We are a regional crop-protection service and equip our village spraying teams by public tender. Our own workshops fit the drives, battery and spray gear, so we need the bare folding frame of a six-rotor spraying drone, with its tank.

1. Quantity: 1,500 frames a year.
2. The tank holds 10 litres of water-based spray. It fills from a can through a strained opening at least 70 mm clear, and feeds a G1/4 hose fitting.
3. Take-off mass is 25 kg at most, all equipment included. The frame with empty tank weighs no more than 8.5 kg.
4. Each drive clamps on 45 mm of round 30 mm tube, with its rotor axis 50 mm beyond the tube's end. It lifts up to 116 N. Propellers measure 600 mm and need at least 50 mm between discs.
5. The drives' leads end in XT90 plugs, 22.4 mm across corners, and must run protected inside the frame.
6. Supply is 44.4 V through a QS10 plug. Each drive draws 17 A in a climb and 52 A for up to ten seconds. Pump and avionics add 3.5 A.
7. The battery (4.5 kg, 200 x 120 x 110 mm) is changed without tools.
8. One person folds the frame without tools or loose parts. Folded, without drives, it fits a 1,000 mm circle and stands no higher than 650 mm.
9. A laden landing at 3 g on hard ground bends nothing, even if one side takes it all.
10. Electrics in the body withstand splashing from all sides (IPX4).
11. The radar at the front needs six M3 threads: pairs 66, 78 and 66 mm apart, in rows 22 and 23 mm apart. The pump under the tank needs four M3 threads at 56 x 40 mm. It is 120 mm tall and needs 50 mm of ground clearance.
12. Our workshops must be able to exchange a damaged arm, leg or tank with hand tools.

---

**What the rotors and the ground ask for**

1. **Rotor circle.** In a hexagon, neighbouring rotors stand as far apart as each stands from the centre. Discs of 600 mm with 50 mm between them need 650 mm. I take 700 mm, which leaves 100 mm. The tubes therefore end at 650 mm. Two arms point sideways and none forward, which keeps the nose clear for radar and battery.

2. **Load cases.**
   - Full thrust: 116 N at 700 mm gives 116 x (700 - 136) = 65 N m where the arm leaves its root clamp.
   - Landing: 3 x 25 x 9.81 = 736 N. If one side takes it all, each of its two struts carries 368 N on average. Tank, liquid and battery, about 16 kg, put 120 N on each of four supports, again on average.

**Stacking tank, battery and electrics**

3. **Liquid low, electrics high.** The tank hangs between the legs, the battery lies on its deck, and the wiring sits above in a closed body. A tank on top would put 10 kg above the rotors and let spills run over the electrics. Brackets hang the tank on the struts, so in a level landing its load reaches the skids without passing through the body.

4. **Battery way.** The filler stands behind the bay, so the pack slides in from the nose. There are 125 mm between tray and shell for a 110 mm pack, which straps hold down.

**An arm that folds and still carries lift**

5. **Fold sideways about an upright pin.** An arm that drops down is simpler to stow, but lift and landing then turn it about its own hinge, against stop and latch. About an upright pin, lift cannot turn the joint. The pin stands 329 mm out and 31 mm to one side. Each outer tube swings 113 degrees into a spring clip on its neighbour.

6. **Lock with a screw sleeve.** The joint sees 116 x 371 mm = 43 N m.
   - The 6 mm pin must not carry this alone. Over 42 mm between the fork arms' middles it makes 1,024 N. With 7.2 mm of lever to the knuckle and a section modulus of 20.7 mm³, that is 356 MPa, beyond annealed 304.
   - An over-centre lever would close the joint, but loosens as its seats wear.
   - A sleeve with a 5 mm thread draws a cone over both halves and wedges them together. It can travel 4 mm further as the cone wears, which takes up 1.05 mm on diameter.
   - An O-ring drags on the tube, to keep the sleeve from shaking loose or sliding off. This is to be tested with running rotors; if the sleeve turns, it needs a catch.

7. **Two tube sizes.** The drives fix the outer tube at 30 mm. The inner one, where the bending is greatest, is 40 x 1.5 mm, about 2.5 times as stiff as a 30 x 1.5 mm tube. Its blind rivets' tails stand 4.4 mm into the bore; a rubber guide covers them and keeps 24.8 mm open for the XT90 plug. Stress at the root is 65 N m / 1,683 mm³ = 39 MPa. The outer tube's rivet holes see more: 116 N x 307 mm / 786 mm³ = 45 MPa, and about three times that at their edges. Carbon would be lighter, but 6061-T6 yields only at about 275 MPa and is easy to drill and chamfer. Fatigue at the holes is still to be worked out.

8. **Root clamps between two plates.** Each arm lies in a cast saddle with two cradles, between 2 mm plates whose middles are 52 mm apart. The arm's bending becomes a pull in one plate and a push in the other. Clamps, rather than rivets, let a workshop draw out a damaged arm.

**Legs that clear the tank**

9. **Lean and section.** The struts lean 21 degrees, from 104 mm off centre at the bottom plate to 280 mm at the skids. This clears a tank 306 mm wide. They are 20 x 1.5 mm tube. The weakest place is the cross hole at the tank's rung, where the tank's support adds its own moment: (368 N x 122 mm + 120 N x 36 mm) / 265 mm³ = 186 MPa, against about 275 MPa yield.

10. **Clamped joints.** Sockets, rungs and tees all grip their tubes, so cross screws don't work loose in their holes. An extruded pillar over each socket carries the splay moment into both plates.

**316 amperes in a spray cloud**

11. **Current path.** A climb draws 6 x 17 + 3.5 = 106 A, and full thrust 316 A. The QS10 plug bears 180 A, and 320 A at peak. Two 16 mm² leads run from it to a heavy-copper board with six XT90 sockets. At 316 A they carry 20 A/mm² and warm by about 2 K a second, so 20 K in ten seconds. They pass beside the battery bay, not through it. Of the 3.5 A for pump and avionics, I count 2.5 A for the pump and 1 A for the avionics. Both have thin leads, which a short would burn if they hung straight on copper made for 316 A. Each has its own XT30 socket in the board's middle, behind a soldered fuse of 5 A for the pump and 3.15 A for the avionics.

12. **Keeping water out.** Foam gaskets seal the canopy and the bottom plate, rubber rings seal the arm ports, and split bungs close the tube roots round the leads. The nose slots are blind. Two shielded 8 mm drains let out what still enters.

**How the pieces are made**

- **Fold halves, sleeves, clips, rungs, tees:** moulded in PA6-GF30. Even 1,500 frames need 9,000 of each arm piece, which pays for moulds. They need draft and cored thick places. The bores of fold halves and rungs and the sleeves' threads are finished afterwards.
- **Saddles and leg sockets:** die-cast A380, then drilled; the sockets' seats are bored.
- **Plates, clamp caps, tray, tank brackets:** laser-cut aluminium. The volume doesn't justify stamping dies.
- **Tubes:** sawn and drilled 6061-T6, anodised.
- **Mounting cone:** turned from POM. It is a tool, so the model below leaves it out.
- **Canopy and lower shell:** moulded in ASA and PC-ABS.
- **Tank:** rotationally moulded HDPE. Its threaded necks are injection moulded for accuracy and spin-welded on.
- **Bought:** plugs, sockets, board fuses, terminals, grommets, O-rings, rivets, inserts, the vent valve and all screws.

**Assembly and exchange**

1. Fit nuts, saddles, posts and board to the bottom plate. Lay on the clamp caps with their screws loose.
2. Add the lower shell, the top plate with its pillars, and the leg sockets.
3. Build each arm on the bench, with the mounting cone in the outer tube's end while the sleeve goes on. Slide the arm in to its limit screw, fit the retaining screw, and tighten the clamps through holes in the top plate.
4. Build each leg, push it into its sockets and clamp it.
5. Equip the tank, lift it between the legs and screw the brackets under it.
6. Fit the main plug and leads, the cover plate and the canopy.

For an arm exchange, take off canopy and cover plate, unplug the drive, loosen the clamps and remove the retaining screw. A leg comes out of its sockets after its tank brackets are freed; on one leg the main plug's holder comes off first. The tank comes down with its brackets once pump and radar are unplugged and the brackets' four M4 screws are out.

**Check against the brief**

- 10 litres: the room below the deck is meant to hold them; to be measured on the first moulding.
- Filler: met, about 77 mm clear inside the strainer's rim and 70.7 mm at its foot, against 70 mm. Outlet G1/4: met.
- Frame mass: estimated at 7.0 to 7.6 kg. Within 8.5 kg; to be weighed.
- Take-off mass 25 kg: at risk. Frame, liquid and battery leave only 2.9 to 3.5 kg for six drives, pump, radar and avionics. Heavy drives will mean a part-filled tank. Question to the buyer: what do your drives weigh, and may the tank carry a fill mark below 10 litres if they call for it?
- Disc spacing and inside leads: met, with 100 mm between discs. Drive seats: met, at full size up to an edge broken by 0.4 mm. A lead-in taper for the sleeve's O-ring would take 2 of the 45 mm; a mounting cone, which comes with each frame, leads the ring over the edge instead.
- Lift of 116 N: the tubes stay below yield. The nylon fold halves and sleeve aren't yet shown to bear their 43 N m; strength, creep and fatigue have to be worked out before release.
- Current: met in a climb, with 106 A on a 180 A plug. At 316 A the plug is only 1% below its peak rating. Its maker must confirm ten seconds, or a stronger plug has to be agreed with the buyer. Board heating to be tested. Pump and avionics have fused outlets of their own. Question to the buyer: how do their 3.5 A divide? Avionics that draw more than 2 A need a larger fuse, since a blown one would drop the craft.
- Battery: met once the workshop adds straps, for which the tray has slots; 15 mm of headroom remain.
- Folding: met, about 850 mm across and 586 mm high, with no loose parts. The arms fold in two rounds, first all halfway and then home, since each needs its neighbour half folded. The drives' leads need 50 to 60 mm of slack at each open fold; to be tested.
- 3 g landing: to be tested. Under an even load, struts (186 MPa) and skids (368 N x 158 mm / 360 mm³ = 162 MPa) stay below yield, but the legs' middle lies 19 mm ahead of the body's centre, so the rear struts bear more: 736 N x 84 / 130 = 476 N on one, which with the tank's share makes 240 MPa. They, and sockets, rungs, tees, plates, tank brackets and inserts, are to be drop-tested with a full tank. There is no damper. I expect the tubes to yield at a laden touchdown of 1 to 1.2 m/s. Question to the buyer: how fast do your teams set down? Faster landings need thicker struts or dampers.
- IPX4: to be tested.
- Radar and pump threads: met as drawn, with 76 mm under the pump. Moulded tanks scatter, so both patterns are to be gauged on the first one; if they miss, the pockets must be moulded narrower and bored to size in a jig.
- Exchange with hand tools: met. An outer arm can also be changed alone, at its hinge pin, once the drive's leads are drawn out. Each arm tube is replaced with its fold half, since the two are bonded and riveted.
- Main fuse: missed. The drives have no fuses, because a blown one would drop the craft. Pulling the main plug is the only way to cut their supply. A shorted lead could therefore burn: the plus lead needs one main fuse close behind the plug, at the cost of some room and mass. It has to be chosen to bear 316 A for ten seconds and to blow only at a short, which would bring the craft down anyway. Still to be worked out are its type, which hangs on the short-circuit current of the buyer's battery, and a splash-proof seat for it.

The model below doesn't have the main fuse yet, and I won't release it until the fuse is in.

design.py (build123d, millimetres) builds the pieces and their assembly, and ends with product, the parts list, where each made piece names the folder of its shop programs. Part 1 of 3:

FILE: design.py
"""Six-arm folding airframe for a 10 litre crop sprayer, as sold: without drives, battery and spray gear."""
import math
from functools import cache

from build123d import *


# ---------------------------------------------------------------- layout
# The nose looks toward -y. Body and arm sizes are measured from the plane of the arm axes.
ARM_Z = 502  # arm axes above the floor
ARM_ANGLES = range(0, 360, 60)
TIP_R = 650  # tube ends; the rotor axes lie 50 further out
FOLD_R = 329  # hinge pins, along the arm
DRAFT = 1
M3_CLEAR, M4_CLEAR = 3.4, 4.5
TRAY_HOLE, BRACKET_HOLE = 5.5, 7.5  # wide, under washers, for the tank's scatter
CLINCH_HOLE = {3: 4.2, 4: 5.4}

# ---------------------------------------------------------------- canopy and lower shell
WALL = 2
SIDE_PORT_R, END_PORT_R = 157, 162  # the facets that the side arms and the four others pass through
NOSE_Y = 161
FRONT_FACET, REAR_FACET = 52, 32  # how far a front and a rear arm's facet reach toward the side
WAIST = (127, 62)  # the hollow corner between two arms
SIDE_FACET = 29  # half the width of a side arm's facet
SEAM_Z = 25
LIP_Z, LIP_HALF, LIP_ROOT_HALF = -2, 47, 68  # the canopy's deep lip over the nose
CANOPY_ROWS = [  # y, crest, trough, ridge x, ridge, foot of the ridge, wing
    (-171, 37, 37, 108, 37, 36, 33),
    (-114, 64, 60, 96, 61, 46, 37),
    (-57, 79, 74, 84, 79, 54, 35),
    (0, 84, 78, 79, 84, 55, 33),
    (57, 78, 73, 83, 77, 52, 34),
    (114, 62, 58, 92, 56, 43, 35),
    (171, 36, 36, 102, 34, 33, 31),
]
RIDGE_FLANK, WING_X, RIM_R = 23, 172, 3
BEAD_W, BEAD_H = 5.5, 0.8  # the raised border of the roof
SKIRT_T, SKIRT_PLAY = 1.3, 0.3  # the canopy's edge and lip hang outside the shell, so that water runs past the gasket
BAND_WALL, BAND_R = 3.5, 1  # the canopy's side wall, whose shoulder presses the gasket onto the shell's rim
CANOPY_SCREWS = [(sx * x, sy * y) for x, y in ((40, 139), (104, 83)) for sx in (-1, 1) for sy in (-1, 1)]
WELL_D, WELL_WALL = 7.4, 1.4  # the wells of the screws
GASKET_W, GASKET_T, GASKET_SQUEEZE = 9, 4, 1.3
FLOOR_Z, CHINE_Z, CHINE_INSET = -35, -20, 7  # the shell's underside
COVE_R, VENT_R, WELL_R = 1.2, 1, 0.7  # the shell's inside corners, those of its vents, and those beside the heads of its screws
PORT_D = 44
VENTS, VENT_PITCH, VENT_W, VENT_TOP = 6, 10, 4, -8
VENT_DEPTH, NOSE_LINING = 2, 1.3  # the slots are blind, in a thicker wall, so that no spray gets in
RIM_GASKET_INSET, RIM_GASKET_W, RIM_GASKET_T = 3.7, 9, 4  # it shuts the gap between the bottom plate and the shell
SHELL_SCREW_R = 106
SEAL_D, SEAL_PROUD, SEAL_LIP_D, SEAL_LIP, SEAL_GRIP = 49, 5, 47, 1.5, 0.9

# ---------------------------------------------------------------- plates and root clamps
PLATE_T = 2
COVER_T = 1.5
BOTTOM_Z, TOP_Z = -26, 24  # the inner faces of the two plates
TOP_INSET, BOTTOM_INSET = 3, 7
RIM_Z = TOP_Z + PLATE_T  # the shell's rim is level with the top plate all round
DRAINS, DRAIN_D = [(0, -135), (0, 135)], 8  # the shell's floor shields them from the spray
BAY_R, COVER_R, COVER_Z = 70, 69, 36  # the cover stands high enough for the drives' plugs and the bend of their leads
POST_R, POST_D, POST_THREAD, POST_EDGE = 62, 6, 8, 0.3
POST_ANGLES = range(30, 330, 60)  # the main leads pass where a sixth would stand
CLAMP_RS, CLAMP_T, CLAMP_GAP = (82, 132), 8, 0.6
CRADLE_BAND, CRADLE_LEAD_IN, CRADLE_BOSS_D, CRADLE_BOSS_L = 3, 0.8, 6.8, 14
HORN_RS, HORN_Y, HORN_D, HORN_DRAFT = (91, 123), 25, 8, 0.4
HORN_CORE = (3, 2.1, 9)  # mouth, tip and depth of the cored lead for a screw
WEB_Y, WEB_T = 22.5, 2.2
TENON_L, TENON_H, TENON_PLAY = 12, 1.8, 0.2  # each web is keyed into both plates
CLAMP_SCREW_Y, CAP_EAR_Z, CAP_BAND, CAP_HALF = 24, 11, 3.5, 27.5
CLAMP_THREAD, HORN_THREAD, KEY_HOLE = 10, 10, 6.2
ROOT_R, RETAINER_R = 72, 91  # inner end of the tube, and the screw that keeps it in
LIMIT_R = ROOT_R - 1.8  # the M3 screw that stops the tube just past its retaining screw's place
PILLAR_BOSS_D, PILLAR_WEB, PILLAR_FILLET = 8, 2.5, 2  # a pillar over each leg socket ties the two plates together
COVER_SLOTS, COVER_SLOT = [(x, y) for x in (-26, 26) for y in (-24, 0, 24)], (22, 9)

# ---------------------------------------------------------------- distribution board
BOARD_R, BOARD_TAIL_R, BOARD_T, BOARD_LIFT, BOARD_SCREW_R, BOARD_HOLE = 66, 73, 2, 6, 55, 3.2
SOCKET_R, XT90_PITCH, XT90_BODY, XT90_PIN, XT90_HOLE = 36, 10.9, (10, 21, 15), 4.5, 4.8
XT30_PLACES, XT30_PITCH, XT30_BODY, XT30_PIN, XT30_HOLE = [(-10, -6), (10, -6)], 5, (5.2, 10.2, 10), 2, 2.3  # for pump and avionics, amid the drives' sockets
FUSE_PLACES, FUSE_BODY = [(-10, 9), (10, 9)], (4.5, 12, 4.5)  # each beside the plus pin of its socket
TERMINAL_R, TERMINAL_ANGLE, TERMINAL_PITCH = 51, -30, 23
TERMINAL_D, TERMINAL_H, TERMINAL_PIN, TERMINAL_HOLE, TERMINAL_THREAD = 12, 15, 8, 8.2, 10
LUG_HOLE, LUG_W, LUG_T, LUG_L, LUG_TUBE, LUG_BORE, LUG_BARREL = 6.4, 12, 2, 24, 7.5, 5.5, 11  # ring terminal 16 mm2, M6
SHRINK_T, SHRINK_END = 0.6, 28  # heat-shrink over each crimp and onto its lead
BARRIER_H, BARRIER_WALL, BARRIER_L, BARRIER_PLAY = 24, 2, 18, 0.3  # a channel round each ring terminal keeps it from turning
LID_T, LID_SCREWS, LID_WEB, LID_PILOT = 1.5, [(51, 0), (63, 1)], 5.8, (2.5, 9.5)  # places are along and across the terminals' ray
LID_CORNERS = [(42.5, -22, 8), (69, -14, 2), (69, 16.5, 2), (42.5, 21, 8)]  # along, across, radius
LEAD_D, LEAD_BEND = 8.5, 26  # 16 mm2 silicone main leads
LEAD_WAYS = [(93, -50), (113, -38)]  # plus and minus leave the body beside the battery bay
LEAD_TURNS = [(37, 35), (29, 21)]  # how far behind the plug and how far below the shell each turns
LEAD_PASS = (86, 8)  # along and across the terminals' ray: the minus lead clears the side arm's clamp
PUMP_WAY = (-106, -43)  # for the leads and plugs of pump, flow meter and radar
LEAD_GROMMET, PUMP_GROMMET = (16, 8, 20), (20, 15, 25)  # waist, bore, flange; a ring terminal passes the bare hole, and the split grommet then grips its lead
LEAD_WINDOW = 22  # the slot in the shell through which the split grommets are pushed home
GROMMET_FLANGE, GROMMET_SKIN, GROMMET_PLAY = 2, 0.8, 0.1

# ---------------------------------------------------------------- arms; x runs outward from the hinge pin
INNER_D, INNER_WALL = 40, 1.5
OUTER_D, OUTER_WALL = 30, 1.5
TUBE_EDGE, ROOT_TAPER = 0.4, (2.2, 0.8)  # chamfers on the arm tubes' open ends, and the taper that lifts a loose clamp cap
TIP_TAPER_L, TIP_TAPER, TIP_ROUNDS = 2, 15, (0.2, 2)  # length, angle and the two edge radii of the lead-in on an outer tube's bonded end
GUIDE_X, GUIDE_L, GUIDE_BORE, GUIDE_WALL, GUIDE_FLANGE, GUIDE_GRIP = -65, 54, 24.8, 1.6, 3.5, 0.4  # the rubber liner over the inner rivets
BUNG_L, BUNG_WEB, BUNG_GRIP, BUNG_D, BUNG_WALL = 27, 4, 0.8, 35, 2  # the split bung in the tube's root
BUNG_FLANGE_D, BUNG_FLANGE_T, BUNG_FLAT = 38.8, 1.5, 17.8  # the flange passes the arm's seal, and its flat the limit screw
BUNG_PIP_X, BUNG_PIP_D, BUNG_PIP_H = 12, 3.2, 0.7  # a pip on each half snaps into a hole in the tube's side
BUNG_EYES = [(-7, 4.2), (0, 2.8), (7, 4.2)]  # place and bore for a drive's two 12 AWG leads and its signal lead
WEEP_X = -75  # the hole under the inner tube lets out what the open fold lets in
SEAT_PLAY, SEAT_STOCK, LEAD_IN = 0.1, 0.2, 0.5
PIN_Y, PIN_D, PIN_PLAY, PIN_CORE = -31, 6, 0.05, 5.4
PIN_HEAD, PIN_HEAD_T, PIN_EYE, PIN_EYE_DEPTH, PIN_TAIL, PIN_END_PLAY = 9, 1.5, 4, 5, 2.5, 0.4
ECLIP_GROOVE, ECLIP_D, ECLIP_T = 5, 11, 0.7  # DIN 6799, under the fork
SOCKET_X, SHOULDER_X, BUTT_X, SOCKET_D = -63, -13, 2, 46
BORE_D, SHOULDER_BORE, TONGUE_BORE, WAY_D = 36.6, 37.8, 35.2, 26.4  # the cable way through the fold
FLANGE_X, FLANGE_T, FLANGE_D, FLANGE_SLOPE = 5.5, 3, 51, 0.5
TAKE_UP = 4  # how far the sleeve can follow a small or worn cone, at its mouth and in its cuff
LUG_R, LUG_Z, FORK_Z, LUG_BACK, LUG_ROOT_Y, FORK_PLAY = 7.5, 28, 14, -17, -10, 0.2
RIB = 2.5
LUG_POCKETS = [
    [(-14.8, -34.8), (-7, -35.4), (-6.8, -31.6), (-14.8, -29)],
    [(-14.8, -26.8), (-6.2, -29.4), (-4.4, -26.6), (-14.8, -16)],
    [(-13.6, -14), (-2.8, -25), (-0.2, -24.6), (-0.2, -14)],
]
LUG_POCKET_DEPTH = 11
FIN_ZS, FIN_X = (-7, 0, 7), -8.5
KNUCKLE_SLOTS, KNUCKLE_SLOT, KNUCKLE_HUB_R = (-8.5, 0, 8.5), 5, 5
BRIDGE_Y, BRIDGE_Z = 28.5, 22
RIVET_XS, RIVET_ANGLES, RIVET_HOLE, RIVET_GRIP = (-56, -30), range(0, 360, 90), 3.3, 4.5
BUTTON_D, BUTTON_H = 13, 1.5  # the round pad between the upper rivets
SHELL_D, TONGUE_X, SHELL_END, TONGUE_PLAY = 42.8, 58, 31, 0.3  # the two half shells under the sleeve
LOCK_PITCH, LOCK_TURNS, LOCK_X, LOCK_DEPTH, LOCK_BASE, LOCK_PLAY = 5, 3, 14, 1.5, 3.2, 0.2  # 60 degree stub thread
NECK_D, THROAT_D, THROAT_X, NECK_END, OUTER_X = 36.6, 34.8, 36, 73, 39  # the neck lies under the sleeve, and its throat within the tongue
OUTER_RIVET_X, OUTER_RIVET_HOLE, OUTER_RIVET_GRIP, OUTER_RIVET_SEAT = 63.5, 3.1, 4.2, 6.5
CONE = ((48.5, 21.4), (69, 18.7))  # x and radius of the lock cone's two ends
CONE_RIBS = ((48.5, 51.8), (54.2, 57.5))  # the moving half's share of the cone, opposite the tongue's
SLEEVE_X, SLEEVE_END, SLEEVE_D, SLEEVE_TAPER_X, SLEEVE_END_D = FLANGE_X + FLANGE_T + TAKE_UP, 80, 52, 49, 45
CUFF_X, CUFF_END, CUFF_D, CUFF_BORE = NECK_END + TAKE_UP, 83.5, 38, 30.6  # the sleeve's small end, round the tube
RING_BORE, RING_CORD, RING_X, RING_GROOVE_W, RING_GROOVE_D = 29.5, 2, 80.3, 2.65, 33.4  # the O-ring in the cuff drags on the tube: the sleeve neither shakes loose nor slides off
RELIEF_X, RELIEF_W = 30, 6  # the thread cutter runs out into this groove in the sleeve
LOCK_RAMP = 1.2  # the length of the chamfers that blunt both ends of the sleeve's thread
FLUTES, FLUTE_D, FLUTE_DEPTH, FLUTE_X = 24, 4, 0.7, 16
UNLOCK_TURNS = 10  # until the sleeve clears the fixed half shell
FOLD_ANGLE, CLIP_SWING = 113, 37
CLIP_AT = (2, 36)  # the clip's screw
EAR_R, CLIP_LUG_Z, CLIP_Z, CLIP_SEAT_Z, CLIP_HOLE = 6.5, 13.5, 21, 17, 4.2
BLADE_Y, JAW_Y, CRANK_X, HEEL_Y, HEEL_X = (-2, 7), (4, 15), (30, 46), -6, 18  # the jaws are cranked away from the drive's seat
JAW_T, JAW_MOUTH, JAW_END, JAW_FLARE, JAW_ROOT, JAW_SPRING = 2.4, 27.6, 81, 21, 7, 6
WAIST_X, WAIST_Z, BLADE_FLOOR = 34, 15, 2.2
POCKET_R, POCKET_CORNER_R = 1.1, 1.4  # the coves round the floors of the clip's pockets, and their upright corners

# ---------------------------------------------------------------- legs; s runs up the strut from the skid's axis
TRACK, LEAN, LEG_Y, STRUT_PITCH = 560, 21, -19, 130
LEG_D, LEG_WALL, SKID_L = 20, 1.5, 476
FOOT_D, FOOT_L, FOOT_MOUTH_D, FOOT_CAP, FOOT_GRIP = 30, 58, 24, 7, 1
FOOT_GROOVES = (14, 26)
SKID_Z = FOOT_D / 2
RUNG_SS = (133, 341)
COLLAR_D, COLLAR_L, PAD_X, CROSS_HOLE = 24.5, 34, 12.5, 4.3
SLIT, PINCH_R, PINCH_W, PINCH_SEAT = 2, 17, 12, 10  # each collar and socket is slit; how far a collar's screw lies from the tube's axis, the width of its ears, and the length of a screw's seat
RUNG_H, RUNG_POCKETS, RUNG_RIB = 18, 3, 2
RUNG_PAD_W, RUNG_PAD_H = 12, 16  # the flat that a tank bracket lies on
TEE_D, TEE_L, TEE_H, TEE_SCREW_S, STRUT_FOOT_S, TEE_THROAT = 25.5, 44, 42, 28, 12, 16
TEE_GAP, TEE_BEAD_W, TEE_BEAD_H = 1, 2.5, 0.6  # the seam between its two shells, and the beads at its mouths
SPOT_D, SPOT_X = 10.5, 13  # the raised seats for the cross screws of tees and sockets
MOUNT_T, MOUNT_L, MOUNT_SEAT, MOUNT_SCREW_S, MOUNT_D, MOUNT_EAR_R = 7, 46, 7, 28, 26, 5.5
MOUNT_SLIT_L, MOUNT_SLIT_DRAFT = 30, 1.5
MOUNT_PINCH_R, MOUNT_PINCH_W, MOUNT_PINCH_ROOT, MOUNT_BLEND_R = 13.5, 22, 4, 8  # a socket's screw lies close to the strut, in wide ears; how far from the axis they spring, and their blend into the wall
MOUNT_THROAT = 15
MOUNT_SCREWS = [(-18, 0), (2, -17), (2, 17)]
MOUNT_CORNERS = [(-19.5, 0), (-2.5, -5.5), (0.5, -17), (8.5, -5), (8.5, 5), (0.5, 17), (-2.5, 5.5)]  # centres of the flange's round corners
BRACKET_T, BRACKET_W, BRACKET_R, BRACKET_TOP, BRACKET_TIP = 3, 24, 3, 10, 8  # under the tank's side
HOLDER_S, HOLDER_L, HOLDER_X, HOLDER_FRONT, HOLDER_BACK, HOLDER_GAP = 421, 46, (-20, 38), 14, 20, 0.6
PLUG_X, PLUG_W, PLUG_L, PLUG_RIM, PLUG_RIM_T, PLUG_PROUD, PLUG_PITCH, PLUG_PIN = 24, 18, 36, 2, 3, 3, 17, 10
LUG_SLOT = (14, 31)  # the leads pass through the holder with their ring terminals on
PEG_D, PEG_L = 4, 2.5  # it keeps the plug's housing from turning on the strut
HOLDER_SCREWS, HOLDER_BOSS = [(-15.5, 0), (19, -25.5), (19, 25.5)], 8

# ---------------------------------------------------------------- tank; z from its widest line
TANK_Z, TANK_WALL, TANK_R = 290, 3, 6
TANK_TOP, DECK_Z, TANK_FLOOR = 68, 50, -94  # 10 litres lie below the deck
TANK_FACETS = [  # three corners of each facet of the right half
    [(154, 0, 0), (154, 50, 0), (128, 0, TANK_TOP)],  # side, parallel to the struts
    [(154, 0, 0), (154, 50, 0), (72, 0, TANK_FLOOR)],  # side of the belly
    [(0, -166, -37), (50, -166, -37), (0, -157, 32)],  # front
    [(0, -157, 32), (50, -157, 32), (0, -116, TANK_TOP)],  # brow
    [(0, -166, -37), (50, -166, -37), (0, -82, TANK_FLOOR)],  # chin
    [(122, -161, 0), (154, -122, 0), (118, -112, TANK_TOP)],  # front corner
    [(50, -166, -37), (122, -161, 0), (72, -62, TANK_FLOOR)],  # cheek
    [(0, 176, 0), (50, 176, 0), (0, 156, TANK_TOP)],  # back
    [(0, 176, 0), (50, 176, 0), (0, 110, TANK_FLOOR)],  # back of the belly
    [(105, 176, 0), (154, 112, 0), (120, 116, TANK_TOP)],  # rear corner
    [(105, 176, 0), (154, 112, 0), (68, 84, TANK_FLOOR)],  # under the rear corner
]
SPOUT_FACETS = [  # the filler's nose behind the battery bay
    [(66, 200, 0), (66, 250, 0), (63, 200, DECK_Z)],
    [(66, 200, 0), (66, 250, 0), (54, 200, -60)],
    [(0, 282, 0), (50, 282, 0), (0, 279, DECK_Z)],
    [(66, 248, 0), (32, 282, 0), (63, 246, DECK_Z)],
    [(66, 248, 0), (32, 282, 0), (48, 232, -30)],
    [(0, 282, 0), (50, 282, 0), (0, 120, -70)],
]
SPOUT_ROOT_Y = 90
BAY_HALF, BAY_LEAN, BAY_RIM_R = 92, 12, 5
POOL_R, BOSS_THINNING = 1.5, 0.3  # the melt rounds the inside corners, and lies thinner over the mould's pins
PAD_CORNERS, PAD_PROUD, PAD_BEVEL = ((51, -33), (40, 29)), 3, 35  # half width and height of the radar pad's lower and upper edge
RADAR_INSERTS = [(s * x, z) for x, z in ((33, 18), (39, -4), (33, -27)) for s in (-1, 1)]
BROW_STEPS, BROW_LEAN = [(60, -141, 39), (9, -148, 34)], 20  # half width, back and floor of the step in the brow, and of the notch for the radar's lead
NOTCH_X, NOTCH_Z, NOTCH_W, TANK_SCREW_X = 110, 20, 36, 122
SCOOP_X, SCOOP_R, SCOOP_LEAN = 137, 10, 8  # a hollow over each notch makes room for the bracket's lock nut
PUMP_INSERTS = [(x, y) for x in (-28, 28) for y in (-52, -12)]
TRAY_T, TRAY_HALF, TRAY_Y, TRAY_TAB = 1.5, 87, (-120, 140), (24, 15)
TRAY_EDGE = 0.3  # its outline is chamfered on both faces, for the hand that changes the battery
TRAY_SCREWS = [(x, y) for x in (-76, 76) for y in (-114, 128)]  # before and behind the battery
CHEVRONS, CHEVRON_PITCH, CHEVRON, CHEVRON_X, CHEVRON_ANGLE = 12, 17, (52, 5), 30, 30
STRAPS, STRAP_SLOT, STRAP_SLOT_PITCH = [(x, y) for x in (-71, 71) for y in (-62, 78)], (32, 4), 10  # pairs of slots for the buyer's battery straps
TROUGH, TROUGH_DEPTH = (16, 32), 3  # room in the deck for a strap to pass under the tray
INSERTS = {3: (5, 6), 4: (8, 8), 6: (10, 12)}  # over the knurl, and length; wider than the holes of tray and brackets, which bear on the brass
INSERT_BITE, INSERT_ROOM = 0.5, 2  # the moulded pocket is so much under the knurl, and so much deeper than the insert
INSERT_TEETH, INSERT_ROOT = 16, 0.1  # the teeth keep it from turning; their roots are so much under the pocket
INSERT_PILOT, INSERT_GROOVE = (0.2, 1), (0.6, 1)  # so much under the pocket, and so long; the melt in the groove keeps it from pulling out
FILLER_Y, FILLER_D, FILLER_H, FILLER_BORE = 216, 100, 38, 84
OUTLET_Y, OUTLET_D, OUTLET_H, OUTLET_BORE = 40, 40, 23, 24
NECK_WALL, NECK_FLANGE, NECK_FLANGE_T, NECK_STEP, NECK_PILOT, NECK_PLAY = 3.5, 6, 3, 1, 2.5, 0.1
NECK_TURNS, NECK_RIDGE_Z, NECK_RIDGE, NECK_BASE, NECK_FLANK = 2, -15.5, 2.2, 3, 15  # trapezoidal thread
CAP_PITCH, CAP_PLAY_R, CAP_GROOVE, CAP_WALL, CAP_SKIRT, CAP_SKIRT_T = 5, 0.2, 3.3, 2.5, 20, 3.9
CAP_RAMP = 1.6  # the length of the chamfers that blunt both ends of a cap's thread
FILLER_RELIEF_Z, OUTLET_RELIEF_Z = -0.25, -0.5  # so deep a thread won't strip off a core: it is cut, and runs out into a groove
FILLER_GASKET_T, FILLER_SQUEEZE = 3, 0.9  # closed-cell EPDM sponge, soft enough for a hand to shut so wide a cap
FILLER_GASKET_CATCH = 2  # its edge springs out into the groove behind the cap's thread, so that it comes off with the cap
OUTLET_GASKET_T, OUTLET_SQUEEZE = 2, 0.35
STRAINER_D, STRAINER_H, STRAINER_WALL, STRAINER_SLOTS, STRAINER_DRAFT = 80, 45, 1.5, 16, 4
STRAINER_SLOT_W, STRAINER_BAND = 1, 8  # the slots in its wall end under a plain band
STRAINER_LUGS, STRAINER_LUG_W, STRAINER_RIB, STRAINER_PLAY = 8, 9, (1.2, 5), 0.4  # a rib under each lug centres it and keeps the vent gap open
DOME_D, DOME_H = 28, 5  # the filler cap's breather
VALVE_D, VALVE_STEM, VENT_HOLES, VENT_HOLE_R, VENT_D = 16, 3, 4, 4.8, 2  # the umbrella valve under the dome
OUTLET_PORT, OUTLET_PORT_PITCH, OUTLET_PORT_L = 13.16, 1.337, 10  # the port is G1/4

UP = (Align.CENTER, Align.CENTER, Align.MIN)
DOWN = (Align.CENTER, Align.CENTER, Align.MAX)


def sin(degrees):
    return math.sin(math.radians(degrees))


def cos(degrees):
    return math.cos(math.radians(degrees))


def tan(degrees):
    return math.tan(math.radians(degrees))


def polar(r, angle, across=0):
    """A point r along the ray at angle, and across to its left."""
    return (r * cos(angle) - across * sin(angle), r * sin(angle) + across * cos(angle))


def on_arms(r, *across):
    return [polar(r, a, y) for a in ARM_ANGLES for y in across or (0,)]


def both_sides(half):
    """Corners of an outline that is symmetric about its second axis."""
    return half + [(-u, v) for u, v in reversed(half)]


def outline(corners, plane=Plane.XY):
    """A polygon on a plane, whichever way round its corners run."""
    turn = sum(a[0] * b[1] - a[1] * b[0] for a, b in zip(corners, corners[1:] + corners[:1]))
    with BuildSketch(plane) as sketch:
        Polygon(*(corners if turn > 0 else corners[::-1]), align=None)
    return sketch.sketch


def turned(profile, axis=Axis.Z, arc=360, start=45):
    """A solid of revolution from (along the axis, radius) corners."""
    with BuildPart() as solid:
        if axis == Axis.Z:
            revolve(outline([(r, z) for z, r in profile], Plane.XZ), axis, arc)
        else:
            revolve(outline(profile, Plane.XY.rotated((start, 0, 0))), axis, arc)
    return solid.part


def thread_ridge(radius, depth, base, pitch, turn=1.0, flank=30, draft=0):
    """Part of a turn of a right-hand stub thread about z, rising from +x at z = 0. A negative depth points inward."""
    sunk = math.copysign(0.3, depth)
    foot, crest = base / 2 + 0.3 * tan(flank), base / 2 - abs(depth) * tan(flank)
    with BuildPart() as ridge:
        with BuildLine() as path:
            Helix(pitch, pitch * turn, radius)
        section = outline([(radius - sunk, -foot), (radius + depth + draft, -crest), (radius + depth, crest), (radius - sunk, foot)], Plane.XZ)
        sweep(section, path.line, is_frenet=True)
    return ridge.part


# Places that follow from the sizes
STRUT_YS = (LEG_Y - STRUT_PITCH / 2, LEG_Y + STRUT_PITCH / 2)
LEG_TOP_S = (ARM_Z + BOTTOM_Z - PLATE_T - SKID_Z) / cos(LEAN)  # where a strut's axis meets the bottom plate
MOUNT_X = TRACK / 2 - LEG_TOP_S * sin(LEAN)
STRUT_L = LEG_TOP_S - MOUNT_SEAT - STRUT_FOOT_S
STRUT_HOLE_SS = (TEE_SCREW_S, RUNG_SS[1], LEG_TOP_S - MOUNT_SCREW_S)
HORNS = [p for r in HORN_RS for p in on_arms(r, -HORN_Y, HORN_Y)]
POSTS = [polar(POST_R, a) for a in POST_ANGLES]
TERMINALS = [polar(TERMINAL_R, TERMINAL_ANGLE, s * TERMINAL_PITCH / 2) for s in (-1, 1)]  # plus, minus
LEAD_CORNERS = [[LEAD_WAYS[0]], [LEAD_WAYS[1], polar(LEAD_PASS[0], TERMINAL_ANGLE, LEAD_PASS[1])]]  # above the bottom plate
LUG_PLACES = [Plane(at, x_dir=Vector(corners[-1]) - Vector(at), z_dir=(0, 0, 1)).location for at, corners in zip(TERMINALS, LEAD_CORNERS)]  # x along the lead
MOUNT_HOLES = [(s * (MOUNT_X + x), y0 + y) for s in (-1, 1) for y0 in STRUT_YS for x, y in MOUNT_SCREWS]
INNER_L = FOLD_R + SHOULDER_X - ROOT_R
OUTER_L = TIP_R - FOLD_R - OUTER_X
# The clip's jaws lie where the neighbour's folded tube passes
CLIP_REACH = round(polar(FOLD_R, 60 - CLIP_SWING, PIN_Y)[0] - PIN_Y - polar(FOLD_R + CLIP_AT[0], -CLIP_SWING, CLIP_AT[1])[0], 2)
BRACKET_LEAF_X = TRACK / 2 - RUNG_SS[1] * sin(LEAN) - PAD_X * cos(LEAN)  # where the upper rung's pad meets the bracket
BRACKET_LEAF_Z = SKID_Z + RUNG_SS[1] * cos(LEAN) - PAD_X * sin(LEAN)
BRACKET_DROP = BRACKET_LEAF_Z - TANK_Z - NOTCH_Z
BRACKET_HOLE_X = TANK_SCREW_X - BRACKET_LEAF_X


# ================================================================ body
def body_plan(inset=0, z=0, nose=0):
    """The sixteen-sided plan that canopy, shell and plates share; the nose's edge may lie further back."""
    front, rear = ([(SIDE_PORT_R, SIDE_FACET), WAIST, polar(END_PORT_R, 60, -facet), ((END_PORT_R - end * sin(60)) / cos(60), end)] for facet, end in ((FRONT_FACET, NOSE_Y - nose), (REAR_FACET, NOSE_Y)))
    with BuildSketch(Plane.XY.offset(z)) as plan:
        add(outline(both_sides([(x, -y) for x, y in reversed(front)] + rear)))
        if inset:
            offset(amount=-inset, kind=Kind.INTERSECTION)
    return plan.sketch


def nose_lip():
    """The room of the canopy's lip."""
    with BuildPart() as lip:
        extrude(outline(both_sides([(LIP_HALF, LIP_Z), (LIP_ROOT_HALF, SEAM_Z), (LIP_ROOT_HALF, RIM_Z)]), Plane.XZ.offset(NOSE_Y - 17)), 30)
    return lip.part


def canopy_plan(inset, z):
    """The canopy's outline at a height."""
    return body_plan(inset - SKIRT_T - SKIRT_PLAY + (z - RIM_Z) * tan(DRAFT), z)


@cache
def canopy_crown(inset):
    """All that lies under the canopy's top surface, or inset below it."""
    with BuildPart() as crown:
        for y, crest, trough, ridge_x, ridge, foot, wing in CANOPY_ROWS:
            steep = 0.4 * inset * (ridge - foot) / RIDGE_FLANK
            half = [(0.5 * ridge_x, trough), (ridge_x - 12, ridge - 1), (ridge_x + 2 - steep, ridge - 1), (ridge_x + RIDGE_FLANK / 2 - steep, (ridge + foot) / 2), (ridge_x + RIDGE_FLANK - steep, foot + 1), ((ridge_x + RIDGE_FLANK + WING_X) / 2, (foot + wing) / 2 - 1), (WING_X, wing)]
            knots = [(x, y, z - inset) for x, z in [(-x, z) for x, z in reversed(half)] + [(0, crest)] + half]
            steps = (0, 30, 62, 78, 95, 110, 140, 180)
            top = Edge.make_spline([Vector(k) for k in knots], parameters=[*steps, *(2 * steps[-1] - s for s in steps[-2::-1])])
            base = Wire.make_polygon([knots[-1], (WING_X, y, LIP_Z - 10), (-WING_X, y, LIP_Z - 10), knots[0]], close=False)
            add(Face(Wire([top, *base.edges()])))
        loft()
    return crown.part


@cache
def canopy_body(side, top, radius):
    """The canopy as a solid, or a room that lies so far inside its side and under its top."""
    with BuildPart() as body:
        extrude(canopy_plan(side, LIP_Z - side), 100, taper=DRAFT)
        add(canopy_crown(top), mode=Mode.INTERSECT)
        fillet(body.faces().filter_by(GeomType.BSPLINE).sort_by(SortBy.AREA)[-1].edges(), radius)
    return body.part


def screw_wells(places, floor_z, height, grow=0):
    """Tapered pockets for screw heads that rise from floor_z; grow gives the outside of their wall."""
    with BuildPart() as wells:
        with Locations(*[(x, y, floor_z + height / 2) for x, y in places]):
            radii = (WELL_D / 2 + grow, WELL_D / 2 + grow + abs(height) * tan(DRAFT))
            Cone(*(radii if height > 0 else radii[::-1]), abs(height))
    return wells.part


def make_canopy():
    shoulder = RIM_Z + GASKET_T - GASKET_SQUEEZE
    with BuildPart() as below:
        with Locations((0, 0, SEAM_Z)):
            Box(400, 400, 60, align=DOWN)
        add(nose_lip(), mode=Mode.SUBTRACT)
    with BuildPart() as room:
        add(canopy_body(BAND_WALL, WALL, BAND_R))
        extrude(canopy_plan(SKIRT_T, LIP_Z - 1), shoulder - LIP_Z + 1, taper=DRAFT)
        add(screw_wells(CANOPY_SCREWS, RIM_Z, 50, WELL_WALL), mode=Mode.SUBTRACT)
    with BuildPart() as roof:
        extrude(canopy_plan(BEAD_W, SEAM_Z), 100)
        add(canopy_crown(0), mode=Mode.SUBTRACT)
    with BuildPart() as canopy:
        add(canopy_body(0, -BEAD_H, RIM_R))
        add(roof.part, mode=Mode.SUBTRACT)
        add(room.part, mode=Mode.SUBTRACT)
        add(below.part, mode=Mode.SUBTRACT)
        add(screw_wells(CANOPY_SCREWS, RIM_Z + WALL, 50), mode=Mode.SUBTRACT)
        with Locations(*[(x, y, RIM_Z) for x, y in CANOPY_SCREWS]):
            Cylinder(M3_CLEAR / 2, WALL, align=UP, mode=Mode.SUBTRACT)
    return canopy.part


def make_canopy_gasket():
    """Its outer part is squeezed between the shell's rim and the canopy; its inner part sticks to the top plate."""
    with BuildPart() as gasket:
        extrude(body_plan(), GASKET_T)
        extrude(body_plan(GASKET_W), GASKET_T, mode=Mode.SUBTRACT)
    return gasket.part


def rim_gasket_plan(inset):
    return body_plan(RIM_GASKET_INSET + inset, nose=NOSE_LINING)


def make_rim_gasket():
    """It overhangs the bottom plate, and the shell's chine presses its edge."""
    with BuildPart() as gasket:
        extrude(rim_gasket_plan(0), RIM_GASKET_T)
        extrude(rim_gasket_plan(RIM_GASKET_W), RIM_GASKET_T, mode=Mode.SUBTRACT)
    return gasket.part


@cache
def shell_body(inset=0, nose=0):
    """The lower shell as a solid, or the room inset inside it."""
    slope = CHINE_INSET / (CHINE_Z - FLOOR_Z)
    lean, rise = (RIM_Z - CHINE_Z) * tan(DRAFT), inset * slope / 2
    levels = [(lean + CHINE_INSET + inset * (math.hypot(1, slope) - slope), FLOOR_Z + inset), (lean + inset, CHINE_Z + rise), (inset, RIM_Z + inset)]
    with BuildPart() as body:
        loft([body_plan(*level, nose) for level in levels], ruled=True)
    return body.part


def mount_plan(grow=0, z=0):
    """The leg socket's flange, z below the plate: it follows the lean of the strut."""
    with BuildSketch(Plane.XY.offset(z)) as plan:
        with Locations((-z * tan(LEAN), 0)):
            add(outline(MOUNT_CORNERS))
        offset(amount=MOUNT_EAR_R + grow)
    return plan.sketch


def mount_places():
    """Each leg socket's place under the bottom plate."""
    return [Pos(s * MOUNT_X, y, BOTTOM_Z - PLATE_T) * Rot(0, 0, 90 - 90 * s) for s in (1, -1) for y in STRUT_YS]


def port_r(angle):
    return SIDE_PORT_R if angle % 180 == 0 else END_PORT_R


def shell_vents():
    """Slots under the nose; they run down the chine, so that the mould draws."""
    with BuildPart() as vents:
        with BuildSketch(Plane.XY.offset(FLOOR_Z)):
            with Locations((0, -NOSE_Y)):
                with GridLocations(VENT_PITCH, 0, VENTS, 1):
                    Rectangle(VENT_W + 2 * (VENT_TOP - FLOOR_Z) * tan(DRAFT), 24)
        extrude(amount=VENT_TOP - FLOOR_Z, taper=DRAFT)
        add(shell_body(nose=VENT_DEPTH), mode=Mode.SUBTRACT)
        fillet([edge for edge in vents.edges() if edge.center().Z > FLOOR_Z + 1 and abs(edge.center().Z - CHINE_Z) > 1], VENT_R)
    return vents.part


def shell_windows():
    """Openings in the floor for the four leg sockets and the main leads."""
    with BuildPart() as windows:
        for place in mount_places():
            extrude(place * mount_plan(2.2, -MOUNT_T / 2).moved(Pos(0, 0, -6)), 9, taper=3)
        with BuildSketch(Plane.XY.offset(FLOOR_Z)):
            SlotCenterPoint((Vector(LEAD_WAYS[0]) + Vector(LEAD_WAYS[1])) / 2, LEAD_WAYS[1], LEAD_WINDOW)
        extrude(amount=WALL)
    return windows.part


@cache
def shell_moulding():
    plate = BOTTOM_Z - PLATE_T
    with BuildPart() as room:
        add(shell_body(WALL, NOSE_LINING))
        fillet(room.edges().filter_by_position(Axis.Z, FLOOR_Z, RIM_Z), COVE_R)
    with BuildPart() as shell:
        add(shell_body())
        fillet([edge for edge in shell.edges() if math.dist((abs(edge.center().X), abs(edge.center().Y)), WAIST) < CHINE_INSET], COVE_R)  # the hollow corners
        add(room.part, mode=Mode.SUBTRACT)
        add(screw_wells(on_arms(SHELL_SCREW_R), plate, FLOOR_Z + 1 - plate, WALL))
        fillet(shell.edges(Select.NEW), COVE_R)
        add(screw_wells(on_arms(SHELL_SCREW_R), plate - WALL, -10), mode=Mode.SUBTRACT)
        fillet(shell.edges(Select.LAST).group_by(Axis.Z)[-1], WELL_R)
        add(shell_vents(), mode=Mode.SUBTRACT)
        add(shell_windows(), mode=Mode.SUBTRACT)
        with Locations(*[(x, y, plate) for x, y in on_arms(SHELL_SCREW_R)]):
            Cylinder(M3_CLEAR / 2, WALL, align=DOWN, mode=Mode.SUBTRACT)
        with Locations((*PUMP_WAY, FLOOR_Z)):
            Cylinder((PUMP_GROMMET[0] + GROMMET_PLAY) / 2, WALL, align=UP, mode=Mode.SUBTRACT)
    return shell.part


def make_lower_shell():
    with BuildPart() as shell:
        add(shell_moulding())
        with Locations(*[Rot(0, 0, a) * Pos(port_r(a), 0) * Rot(0, 90, 0) for a in ARM_ANGLES]):
            Cylinder(PORT_D / 2, 12, mode=Mode.SUBTRACT)
    return shell.part


def make_arm_seal():
    """z runs along the arm from the outside of the shell."""
    bore = (INNER_D - SEAL_GRIP) / 2
    with BuildPart() as seal:
        add(turned([(-WALL - SEAL_LIP, bore), (-WALL - SEAL_LIP, PORT_D / 2), (-WALL, SEAL_LIP_D / 2), (-WALL, PORT_D / 2), (0, PORT_D / 2), (0, SEAL_D / 2), (SEAL_PROUD, SEAL_D / 2), (SEAL_PROUD, bore)]))
        fillet(seal.edges().group_by(Axis.Z)[-1], 1)
    return seal.part


def tenon_slots():
    with BuildSketch() as slots:
        with Locations(*[Rot(0, 0, a) * Pos(sum(HORN_RS) / 2, s * WEB_Y) for a in ARM_ANGLES for s in (-1, 1)]):
            Rectangle(TENON_L + TENON_PLAY, WEB_T + 2 * TENON_PLAY)
    return slots.sketch


def make_top_plate():
    with BuildPart() as plate:
        with BuildSketch() as sketch:
            add(body_plan(TOP_INSET, nose=NOSE_LINING))
            RegularPolygon(BAY_R, 12, mode=Mode.SUBTRACT)
            fillet(sketch.vertices(), 3)
            add(tenon_slots(), mode=Mode.SUBTRACT)
            for d, places in (
                (M4_CLEAR, HORNS + MOUNT_HOLES),
                (KEY_HOLE, [p for r in CLAMP_RS for p in on_arms(r, -CLAMP_SCREW_Y, CLAMP_SCREW_Y)]),
                (CLINCH_HOLE[3], CANOPY_SCREWS + on_arms(RETAINER_R)),
            ):
                with Locations(*places):
                    Circle(d / 2, mode=Mode.SUBTRACT)
        extrude(amount=PLATE_T)
    return plate.part


def make_bottom_plate():
    """The floor of the dry room: screws, tenons and grommets fill all its holes but the two drains."""
    with BuildPart() as plate:
        with BuildSketch() as sketch:
            add(body_plan(BOTTOM_INSET, nose=NOSE_LINING))
            fillet(sketch.vertices(), 3)
            add(tenon_slots(), mode=Mode.SUBTRACT)
            for d, places in (
                (M3_CLEAR, POSTS),
                (M4_CLEAR, HORNS + MOUNT_HOLES),
                (CLINCH_HOLE[3], on_arms(LIMIT_R) + on_arms(SHELL_SCREW_R) + on_arms(BOARD_SCREW_R)),
                (LEAD_GROMMET[0] + GROMMET_PLAY, LEAD_WAYS),
                (PUMP_GROMMET[0] + GROMMET_PLAY, [PUMP_WAY]),
                (DRAIN_D, DRAINS),
            ):
                with Locations(*places):
                    Circle(d / 2, mode=Mode.SUBTRACT)
        extrude(amount=PLATE_T)
    return plate.part


def make_cover_plate():
    """It stands over the wiring bay and carries the buyer's flight controller."""
    with BuildPart() as plate:
        with BuildSketch() as sketch:
            RegularPolygon(COVER_R, 12)
            fillet(sketch.vertices(), 3)
            with Locations(*POSTS):
                Circle(M3_CLEAR / 2, mode=Mode.SUBTRACT)
            with Locations(*COVER_SLOTS):
                SlotOverall(*COVER_SLOT, mode=Mode.SUBTRACT)
        extrude(amount=COVER_T)
    return plate.part


def make_spacer_post():
    with BuildPart() as post:
        Cylinder(POST_D / 2, COVER_Z - BOTTOM_Z, align=UP)
        chamfer(post.edges().filter_by(GeomType.CIRCLE), POST_EDGE)
        Cylinder(1.5, POST_THREAD, align=UP, mode=Mode.SUBTRACT)
        with Locations((0, 0, COVER_Z - BOTTOM_Z)):
            Cylinder(1.5, POST_THREAD, align=DOWN, mode=Mode.SUBTRACT)
    return post.part


SADDLE_Z = -CLAMP_GAP / 2  # the faces that the caps are drawn toward
SADDLE_HORNS = [(r, s * HORN_Y) for r in HORN_RS for s in (-1, 1)]
SADDLE_BOSSES = [(r, s * CLAMP_SCREW_Y) for r in CLAMP_RS for s in (-1, 1)]


def cradle_bore():
    """The tube's room in a saddle, with a lead-in on both sides of each cradle."""
    r, wide, half = INNER_D / 2, INNER_D / 2 + CRADLE_LEAD_IN, CLAMP_T / 2
    seats = [corner for x in CLAMP_RS for corner in ((x - half, wide), (x - half + 2 * CRADLE_LEAD_IN, r), (x + half - 2 * CRADLE_LEAD_IN, r), (x + half, wide))]
    return turned([(ROOT_R, 0), (ROOT_R, wide), *seats, (END_PORT_R, wide), (END_PORT_R, 0)], Axis.X)


@cache
def saddle_casting():
    """Two cradles in an open box, whose horns and webs hold the plates apart; x runs along the arm from the body's centre."""
    outside, middle, (mouth, tip, depth) = INNER_D / 2 + CRADLE_BAND, sum(HORN_RS) / 2, HORN_CORE
    webs = [(middle, s * WEB_Y) for s in (-1, 1)]
    with BuildPart() as saddle:
        with BuildSketch(Plane.XY.offset(SADDLE_Z)):
            with Locations(*[(r, 0) for r in CLAMP_RS]):
                Rectangle(CLAMP_T, 3 * outside)
        extrude(amount=-outside, taper=DRAFT)
        Cylinder(outside, 2 * END_PORT_R, rotation=(0, 90, 0), mode=Mode.INTERSECT)
        with BuildSketch(Plane.XY.offset(SADDLE_Z)):
            with Locations(*[(r, 0) for r in CLAMP_RS]):
                Rectangle(CLAMP_T, 2 * CAP_HALF)
        extrude(amount=-WEB_T, taper=DRAFT)  # ears under those of the caps
        with Locations(*[(x, y, SADDLE_Z) for x, y in SADDLE_BOSSES]):
            Cone(CRADLE_BOSS_D / 2 - CRADLE_BOSS_L * tan(DRAFT), CRADLE_BOSS_D / 2, CRADLE_BOSS_L, align=DOWN)
        with BuildSketch(Plane.XY.offset(BOTTOM_Z)):
            with Locations((middle, 0)):
                RectangleRounded(CLAMP_RS[1] - CLAMP_RS[0] + WEB_T, 2 * WEB_Y + WEB_T, WEB_T)
                RectangleRounded(CLAMP_RS[1] - CLAMP_RS[0] - WEB_T, 2 * WEB_Y - WEB_T, WEB_T / 2, mode=Mode.SUBTRACT)
        extrude(amount=SADDLE_Z - BOTTOM_Z, taper=-DRAFT)
        with BuildSketch(Plane.XY.offset(TOP_Z)):
            with Locations(*webs):
                Rectangle(HORN_RS[1] - HORN_RS[0], WEB_T)
        extrude(amount=SADDLE_Z - TOP_Z, taper=-DRAFT)
        for face, out in ((TOP_Z, 1), (BOTTOM_Z, -1)):
            with BuildSketch(Plane.XY.offset(face)):
                with Locations(*webs):
                    Rectangle(TENON_L, WEB_T)
            extrude(amount=out * TENON_H, taper=DRAFT)
            for x, y in SADDLE_HORNS:
                with Locations((x, y)):
                    add(turned([(face, 0), (face, HORN_D / 2), (SADDLE_Z, HORN_D / 2 + HORN_DRAFT), (SADDLE_Z, 0)]))
                    add(turned([(face, 0), (face, mouth / 2), (face - out * depth, tip / 2), (face - out * depth, 0)]), mode=Mode.SUBTRACT)
        add(cradle_bore(), mode=Mode.SUBTRACT)
    return saddle.part


def make_clamp_saddle():
    with BuildPart() as saddle:
        add(saddle_casting())
        for face, align in ((TOP_Z, DOWN), (BOTTOM_Z, UP)):
            with Locations(*[(x, y, face) for x, y in SADDLE_HORNS]):
                Cylinder(2, HORN_THREAD, align=align, mode=Mode.SUBTRACT)
        with Locations(*[(x, y, SADDLE_Z) for x, y in SADDLE_BOSSES]):
            Hole(1.5, CLAMP_THREAD)
    return saddle.part


def cap_outline():
    """x across the arm, y up from its axis."""
    with BuildSketch() as sketch:
        Circle(INNER_D / 2 + CAP_BAND)
        Rectangle(2 * CAP_HALF, 2 * CAP_EAR_Z)
        Circle(INNER_D / 2, mode=Mode.SUBTRACT)
        with Locations((0, CLAMP_GAP / 2)):
            Rectangle(80, 40, align=(Align.CENTER, Align.MAX), mode=Mode.SUBTRACT)
    return sketch.sketch


def make_clamp_cap():
    with BuildPart() as cap:
        extrude(cap_outline(), CLAMP_T)
        with Locations(*[(s * CLAMP_SCREW_Y, 0, CLAMP_T / 2) for s in (-1, 1)]):
            Cylinder(M3_CLEAR / 2, 2 * CAP_EAR_Z, rotation=(90, 0, 0), mode=Mode.SUBTRACT)
    return cap.part


def pillar_outline():
    """An extruded V with a boss over each screw of the leg socket."""
    apex, *ends = MOUNT_SCREWS
    with BuildSketch() as section:
        for end in ends:
            SlotCenterPoint((Vector(apex) + Vector(end)) / 2, end, PILLAR_WEB)
        with Locations(*MOUNT_SCREWS):
            Circle(PILLAR_BOSS_D / 2)
        fillet(section.edges().filter_by(GeomType.LINE).vertices(), PILLAR_FILLET)
    return section.sketch


def make_leg_pillar():
    with BuildPart() as pillar:
        extrude(pillar_outline(), TOP_Z - BOTTOM_Z)
        for z, align in ((0, UP), (TOP_Z - BOTTOM_Z, DOWN)):
            with Locations(*[(x, y, z) for x, y in MOUNT_SCREWS]):
                Cylinder(2, HORN_THREAD, align=align, mode=Mode.SUBTRACT)
    return pillar.part


def xt90_pins():
    return on_arms(SOCKET_R, -XT90_PITCH / 2, XT90_PITCH / 2)


def xt30_pins():
    return [(x, y + s * XT30_PITCH / 2) for x, y in XT30_PLACES for s in (-1, 1)]


def board_corners(inset=0):
    """A hexagon with a seventh corner behind the battery's terminals."""
    return [*on_arms(BOARD_R - inset), polar(BOARD_TAIL_R - inset, TERMINAL_ANGLE)]


def make_power_board():
    with BuildPart() as board:
        with BuildSketch():
            add(outline(board_corners()))
            for d, places in ((BOARD_HOLE, on_arms(BOARD_SCREW_R)), (XT90_HOLE, xt90_pins()), (XT30_HOLE, xt30_pins()), (TERMINAL_HOLE, TERMINALS)):
                with Locations(*places):
                    Circle(d / 2, mode=Mode.SUBTRACT)
        extrude(amount=BOARD_T)
    return board.part


ALONG_TERMINALS = Rot(0, 0, TERMINAL_ANGLE)
BARRIER_FLOOR = TERMINAL_H - SHRINK_T  # the sleeved crimps lie on it and hold the barrier down


def lug_channel(grow, length):
    """A ring terminal's room from above, or the outside of the walls round it; x runs along the lead."""
    palm, throat = LUG_W / 2 + BARRIER_PLAY + grow, LUG_TUBE / 2 + SHRINK_T + BARRIER_PLAY + grow
    side = [(0, palm), (LUG_W / 2, palm), (LUG_L - LUG_BARREL, throat), (length, throat)]
    with BuildSketch() as channel:
        Circle(palm)
        add(outline(side + [(x, -y) for x, y in reversed(side)]))
    return channel.sketch

def make_terminal_barrier():
    """It stands over both board terminals, and walls each ring terminal in. z = 0 on the board."""
    bore, underside, (pilot, depth) = LUG_W / 2 + BARRIER_PLAY, BARRIER_FLOOR - BARRIER_WALL, LID_PILOT
    screws = [ALONG_TERMINALS * Pos(*at) for at in LID_SCREWS]
    with BuildPart() as barrier:
        with BuildSketch(Plane.XY.offset(underside)):
            with Locations(*screws):
                Rectangle(LID_WEB, TERMINAL_PITCH - LUG_W)
        extrude(amount=BARRIER_H - underside, taper=DRAFT)  # two webs join the channels and take the lid's screws
        for place in LUG_PLACES:
            extrude(place * Pos(0, 0, underside) * lug_channel(BARRIER_WALL, BARRIER_L), BARRIER_H - underside, taper=DRAFT)
        for place in LUG_PLACES:
            extrude(place * Pos(0, 0, BARRIER_FLOOR) * lug_channel(0, BARRIER_L + 1), BARRIER_H - BARRIER_FLOOR, taper=-DRAFT, mode=Mode.SUBTRACT)
        with Locations(*LUG_PLACES):
            Cone(bore + BARRIER_WALL - underside * tan(DRAFT), bore + BARRIER_WALL, underside, align=UP)
            Cone(bore + BARRIER_FLOOR * tan(DRAFT), bore, BARRIER_FLOOR, align=UP, mode=Mode.SUBTRACT)
        with Locations(*[place * Pos(0, 0, BARRIER_H) for place in screws]):
            Cone(pilot / 2 - depth * tan(0.6), pilot / 2, depth, align=DOWN, mode=Mode.SUBTRACT)
    return barrier.part


def make_terminal_lid():
    """x runs along the terminals' ray."""
    with BuildPart() as lid:
        with BuildSketch() as sketch:
            add(outline([corner[:2] for corner in LID_CORNERS]))
            for x, y, r in LID_CORNERS:
                fillet(sketch.vertices().sort_by_distance((x, y))[0], r)
            with Locations(*LID_SCREWS):
                Circle(M3_CLEAR / 2, mode=Mode.SUBTRACT)
        extrude(amount=LID_T)
    return lid.part


# ================================================================ arms
def tube(d, wall, length):
    with BuildPart() as length_of_tube:
        with BuildSketch(Plane.YZ):
            Circle(d / 2)
            Circle(d / 2 - wall, mode=Mode.SUBTRACT)
        extrude(amount=length)
    return length_of_tube.part


def round_the_arm(xs, angles, radius):
    """Places on a cylinder about x, with z outward; angle 0 is on top."""
    return [Rot(a, 0, 0) * Pos(x, 0, radius) for x in xs for a in angles]


INNER_RIVET_XS = [x + FOLD_R - ROOT_R for x in RIVET_XS]
INNER_HOLES = [place for x, angles in ((BUNG_PIP_X, (90, -90)), (RETAINER_R - ROOT_R, [0]), (WEEP_X + FOLD_R - ROOT_R, [180])) for place in round_the_arm([x], angles, INNER_D / 2)]


def make_inner_tube():
    with BuildPart() as arm:
        add(tube(INNER_D, INNER_WALL, INNER_L))
        end = arm.faces().sort_by(Axis.X)[0]
        chamfer(end.outer_wire().edges(), *ROOT_TAPER[::-1], reference=end)
        chamfer(arm.faces().sort_by(Axis.X)[0].inner_wires()[0].edges(), TUBE_EDGE)
        with Locations(*round_the_arm(INNER_RIVET_XS, RIVET_ANGLES, INNER_D / 2)):
            Hole(RIVET_HOLE / 2, 5)
        with Locations(*INNER_HOLES):
            Hole(M3_CLEAR / 2, 5)
    return arm.part


def guide_bore():
    """It passes a drive's XT90 plug. Both mouths flare, so that plug and leads meet no edge."""
    bore, mouth = GUIDE_BORE / 2, INNER_D / 2 - INNER_WALL - GUIDE_WALL
    half = [(0, 0), (0, mouth), (1.5, bore + GUIDE_WALL), (GUIDE_FLANGE + 1, bore + 0.2)]
    return turned([*half, (GUIDE_L / 2, bore), *[(GUIDE_L - z, r) for z, r in reversed(half)]])


def make_lead_guide():
    """An open spool in the inner tube that keeps the drive's leads off the rivets and the tube's end. z runs toward the fold."""
    flange, barrel = INNER_D / 2 - INNER_WALL + GUIDE_GRIP / 2, GUIDE_BORE / 2 + GUIDE_WALL
    with BuildPart() as guide:
        add(turned([(0, 0), (0, flange - 0.8), (0.8, flange), (GUIDE_FLANGE - 1, flange), (GUIDE_FLANGE + 1.5, barrel), (GUIDE_L - GUIDE_FLANGE - 1.5, barrel), (GUIDE_L - GUIDE_FLANGE, flange), (GUIDE_L, flange), (GUIDE_L, 0)]))
        add(guide_bore(), mode=Mode.SUBTRACT)
    return guide.part


def make_root_bung():
    """Two of these close round a drive's leads and shut the inner tube, beyond its retaining screw. x runs into the tube."""
    head, barrel, web = (INNER_D + BUNG_GRIP) / 2 - INNER_WALL, BUNG_D / 2, BUNG_L - BUNG_WEB
    outside = [(-BUNG_FLANGE_T, BUNG_FLANGE_D / 2), (0, BUNG_FLANGE_D / 2), (0, barrel), (web - 1.5, barrel), (web, head), (BUNG_L - 1, head), (BUNG_L, head - 1), (BUNG_L, 0)]
    with BuildPart() as bung:
        add(turned([*outside, (web, 0), (web, barrel - BUNG_WALL), (-BUNG_FLANGE_T, barrel - BUNG_WALL)], Axis.X, 180, 0))
        with Locations(*[(0, s * (BUNG_FLAT + 1), 0) for s in (-1, 1)]):
            Box(BUNG_FLANGE_T, 2, BUNG_FLANGE_D, align=(Align.MAX, Align.CENTER, Align.CENTER), mode=Mode.SUBTRACT)
        with Locations((BUNG_PIP_X, 0, barrel - BUNG_WALL / 2)):
            Cylinder(BUNG_PIP_D / 2, INNER_D / 2 - INNER_WALL + BUNG_PIP_H - barrel + BUNG_WALL / 2, align=UP)
        chamfer(bung.edges().sort_by(Axis.Z)[-1], 0.4)
        for y, d in BUNG_EYES:
            with Locations((web, y, 0)):
                Cylinder(d / 2, BUNG_WEB, rotation=(0, 90, 0), align=UP, mode=Mode.SUBTRACT)
    return bung.part


def make_outer_tube():
    """Its free end is the standard 30 mm seat of a rotor drive, at full size up to its broken edge. The taper leads the other end into its bonded seat."""
    r, tip = OUTER_D / 2, OUTER_D / 2 - TIP_TAPER_L * tan(TIP_TAPER)
    with BuildPart() as arm:
        with BuildSketch() as wall:
            add(outline([(0, r - OUTER_WALL), (0, tip), (TIP_TAPER_L, r), (OUTER_L, r), (OUTER_L, r - OUTER_WALL)]))
            fillet(wall.vertices().sort_by_distance((0, tip))[0], TIP_ROUNDS[0])
            fillet(wall.vertices().sort_by_distance((TIP_TAPER_L, r))[0], TIP_ROUNDS[1])
            chamfer(wall.vertices().group_by(Axis.Y)[0], TUBE_EDGE)
            chamfer(wall.vertices().sort_by_distance((OUTER_L, r))[0], TUBE_EDGE)
        revolve(axis=Axis.X)
        with Locations(*round_the_arm([OUTER_RIVET_X - OUTER_X], (0, 180), OUTER_D / 2)):
            Hole(OUTER_RIVET_HOLE / 2, 5)
    return arm.part


ALONG_ARM = Plane(origin=(0, 0, 0), x_dir=(0, 0, -1), z_dir=(1, 0, 0)).location  # a thread about z laid along x, starting underneath
FLANGE_RIM = [(FLANGE_X, FLANGE_D / 2), (FLANGE_X + FLANGE_T - FLANGE_SLOPE, FLANGE_D / 2), (FLANGE_X + FLANGE_T, SHELL_D / 2)]


@cache
def half_thread(side):
    """The lock thread's ridges on the fixed (1) or the moving (-1) half shell."""
    half_turn = thread_ridge(SHELL_D / 2, LOCK_DEPTH, LOCK_BASE, LOCK_PITCH, 0.5)
    late = (side < 0) / 2
    return [ALONG_ARM * Pos(0, 0, LOCK_X + (k + late) * LOCK_PITCH) * Rot(0, 0, 360 * late) * half_turn for k in range(LOCK_TURNS)]


def cone_r(x):
    (x0, r0), (x1, r1) = CONE
    return r0 + (r1 - r0) * (x - x0) / (x1 - x0)


def tube_seat(d, mouth, floor):
    """A bored seat along x for a tube, with its lead-in."""
    seat, inward = (d + SEAT_PLAY) / 2, math.copysign(LEAD_IN, floor - mouth)
    return turned([(mouth, 0), (mouth, seat + LEAD_IN), (mouth + inward, seat), (floor, seat), (floor, 0)], Axis.X)


def core_pin(length):
    """The hinge pin's hole as it is moulded, before it is reamed."""
    with BuildPart() as pin:
        with Locations((0, PIN_Y, 0)):
            Cone(PIN_CORE / 2 - length * tan(DRAFT), PIN_CORE / 2, length, align=UP)
        mirror(about=Plane.XY)
    return pin.part


def fixed_half_bore():
    """The core of the tube's seat and of the cable way."""
    cored = INNER_D / 2 - SEAT_STOCK
    return turned([(SOCKET_X - 1, 0), (SOCKET_X - 1, cored), (SHOULDER_X, cored - 0.55), (SHOULDER_X, SHOULDER_BORE / 2), (TONGUE_X + 1, TONGUE_BORE / 2), (TONGUE_X + 1, 0)], Axis.X)


def clip_lug_plan():
    """Its two flats stop the clip, laid in and swung out."""
    x, y = CLIP_AT
    heel = polar(EAR_R, CLIP_SWING, 5)
    with BuildSketch() as plan:
        with BuildLine():
            Polyline((x - EAR_R, y + 3), (x - EAR_R, 19), (x + EAR_R, 19), (x + EAR_R, y))
            RadiusArc((x + EAR_R, y), Vector(x, y) + Vector(polar(EAR_R, CLIP_SWING)), -EAR_R)
            Polyline(Vector(x, y) + Vector(polar(EAR_R, CLIP_SWING)), (x + heel[0], y + heel[1]), (x - 3, y + EAR_R), (x - EAR_R, y + 3))
        make_face()
    return plan.sketch
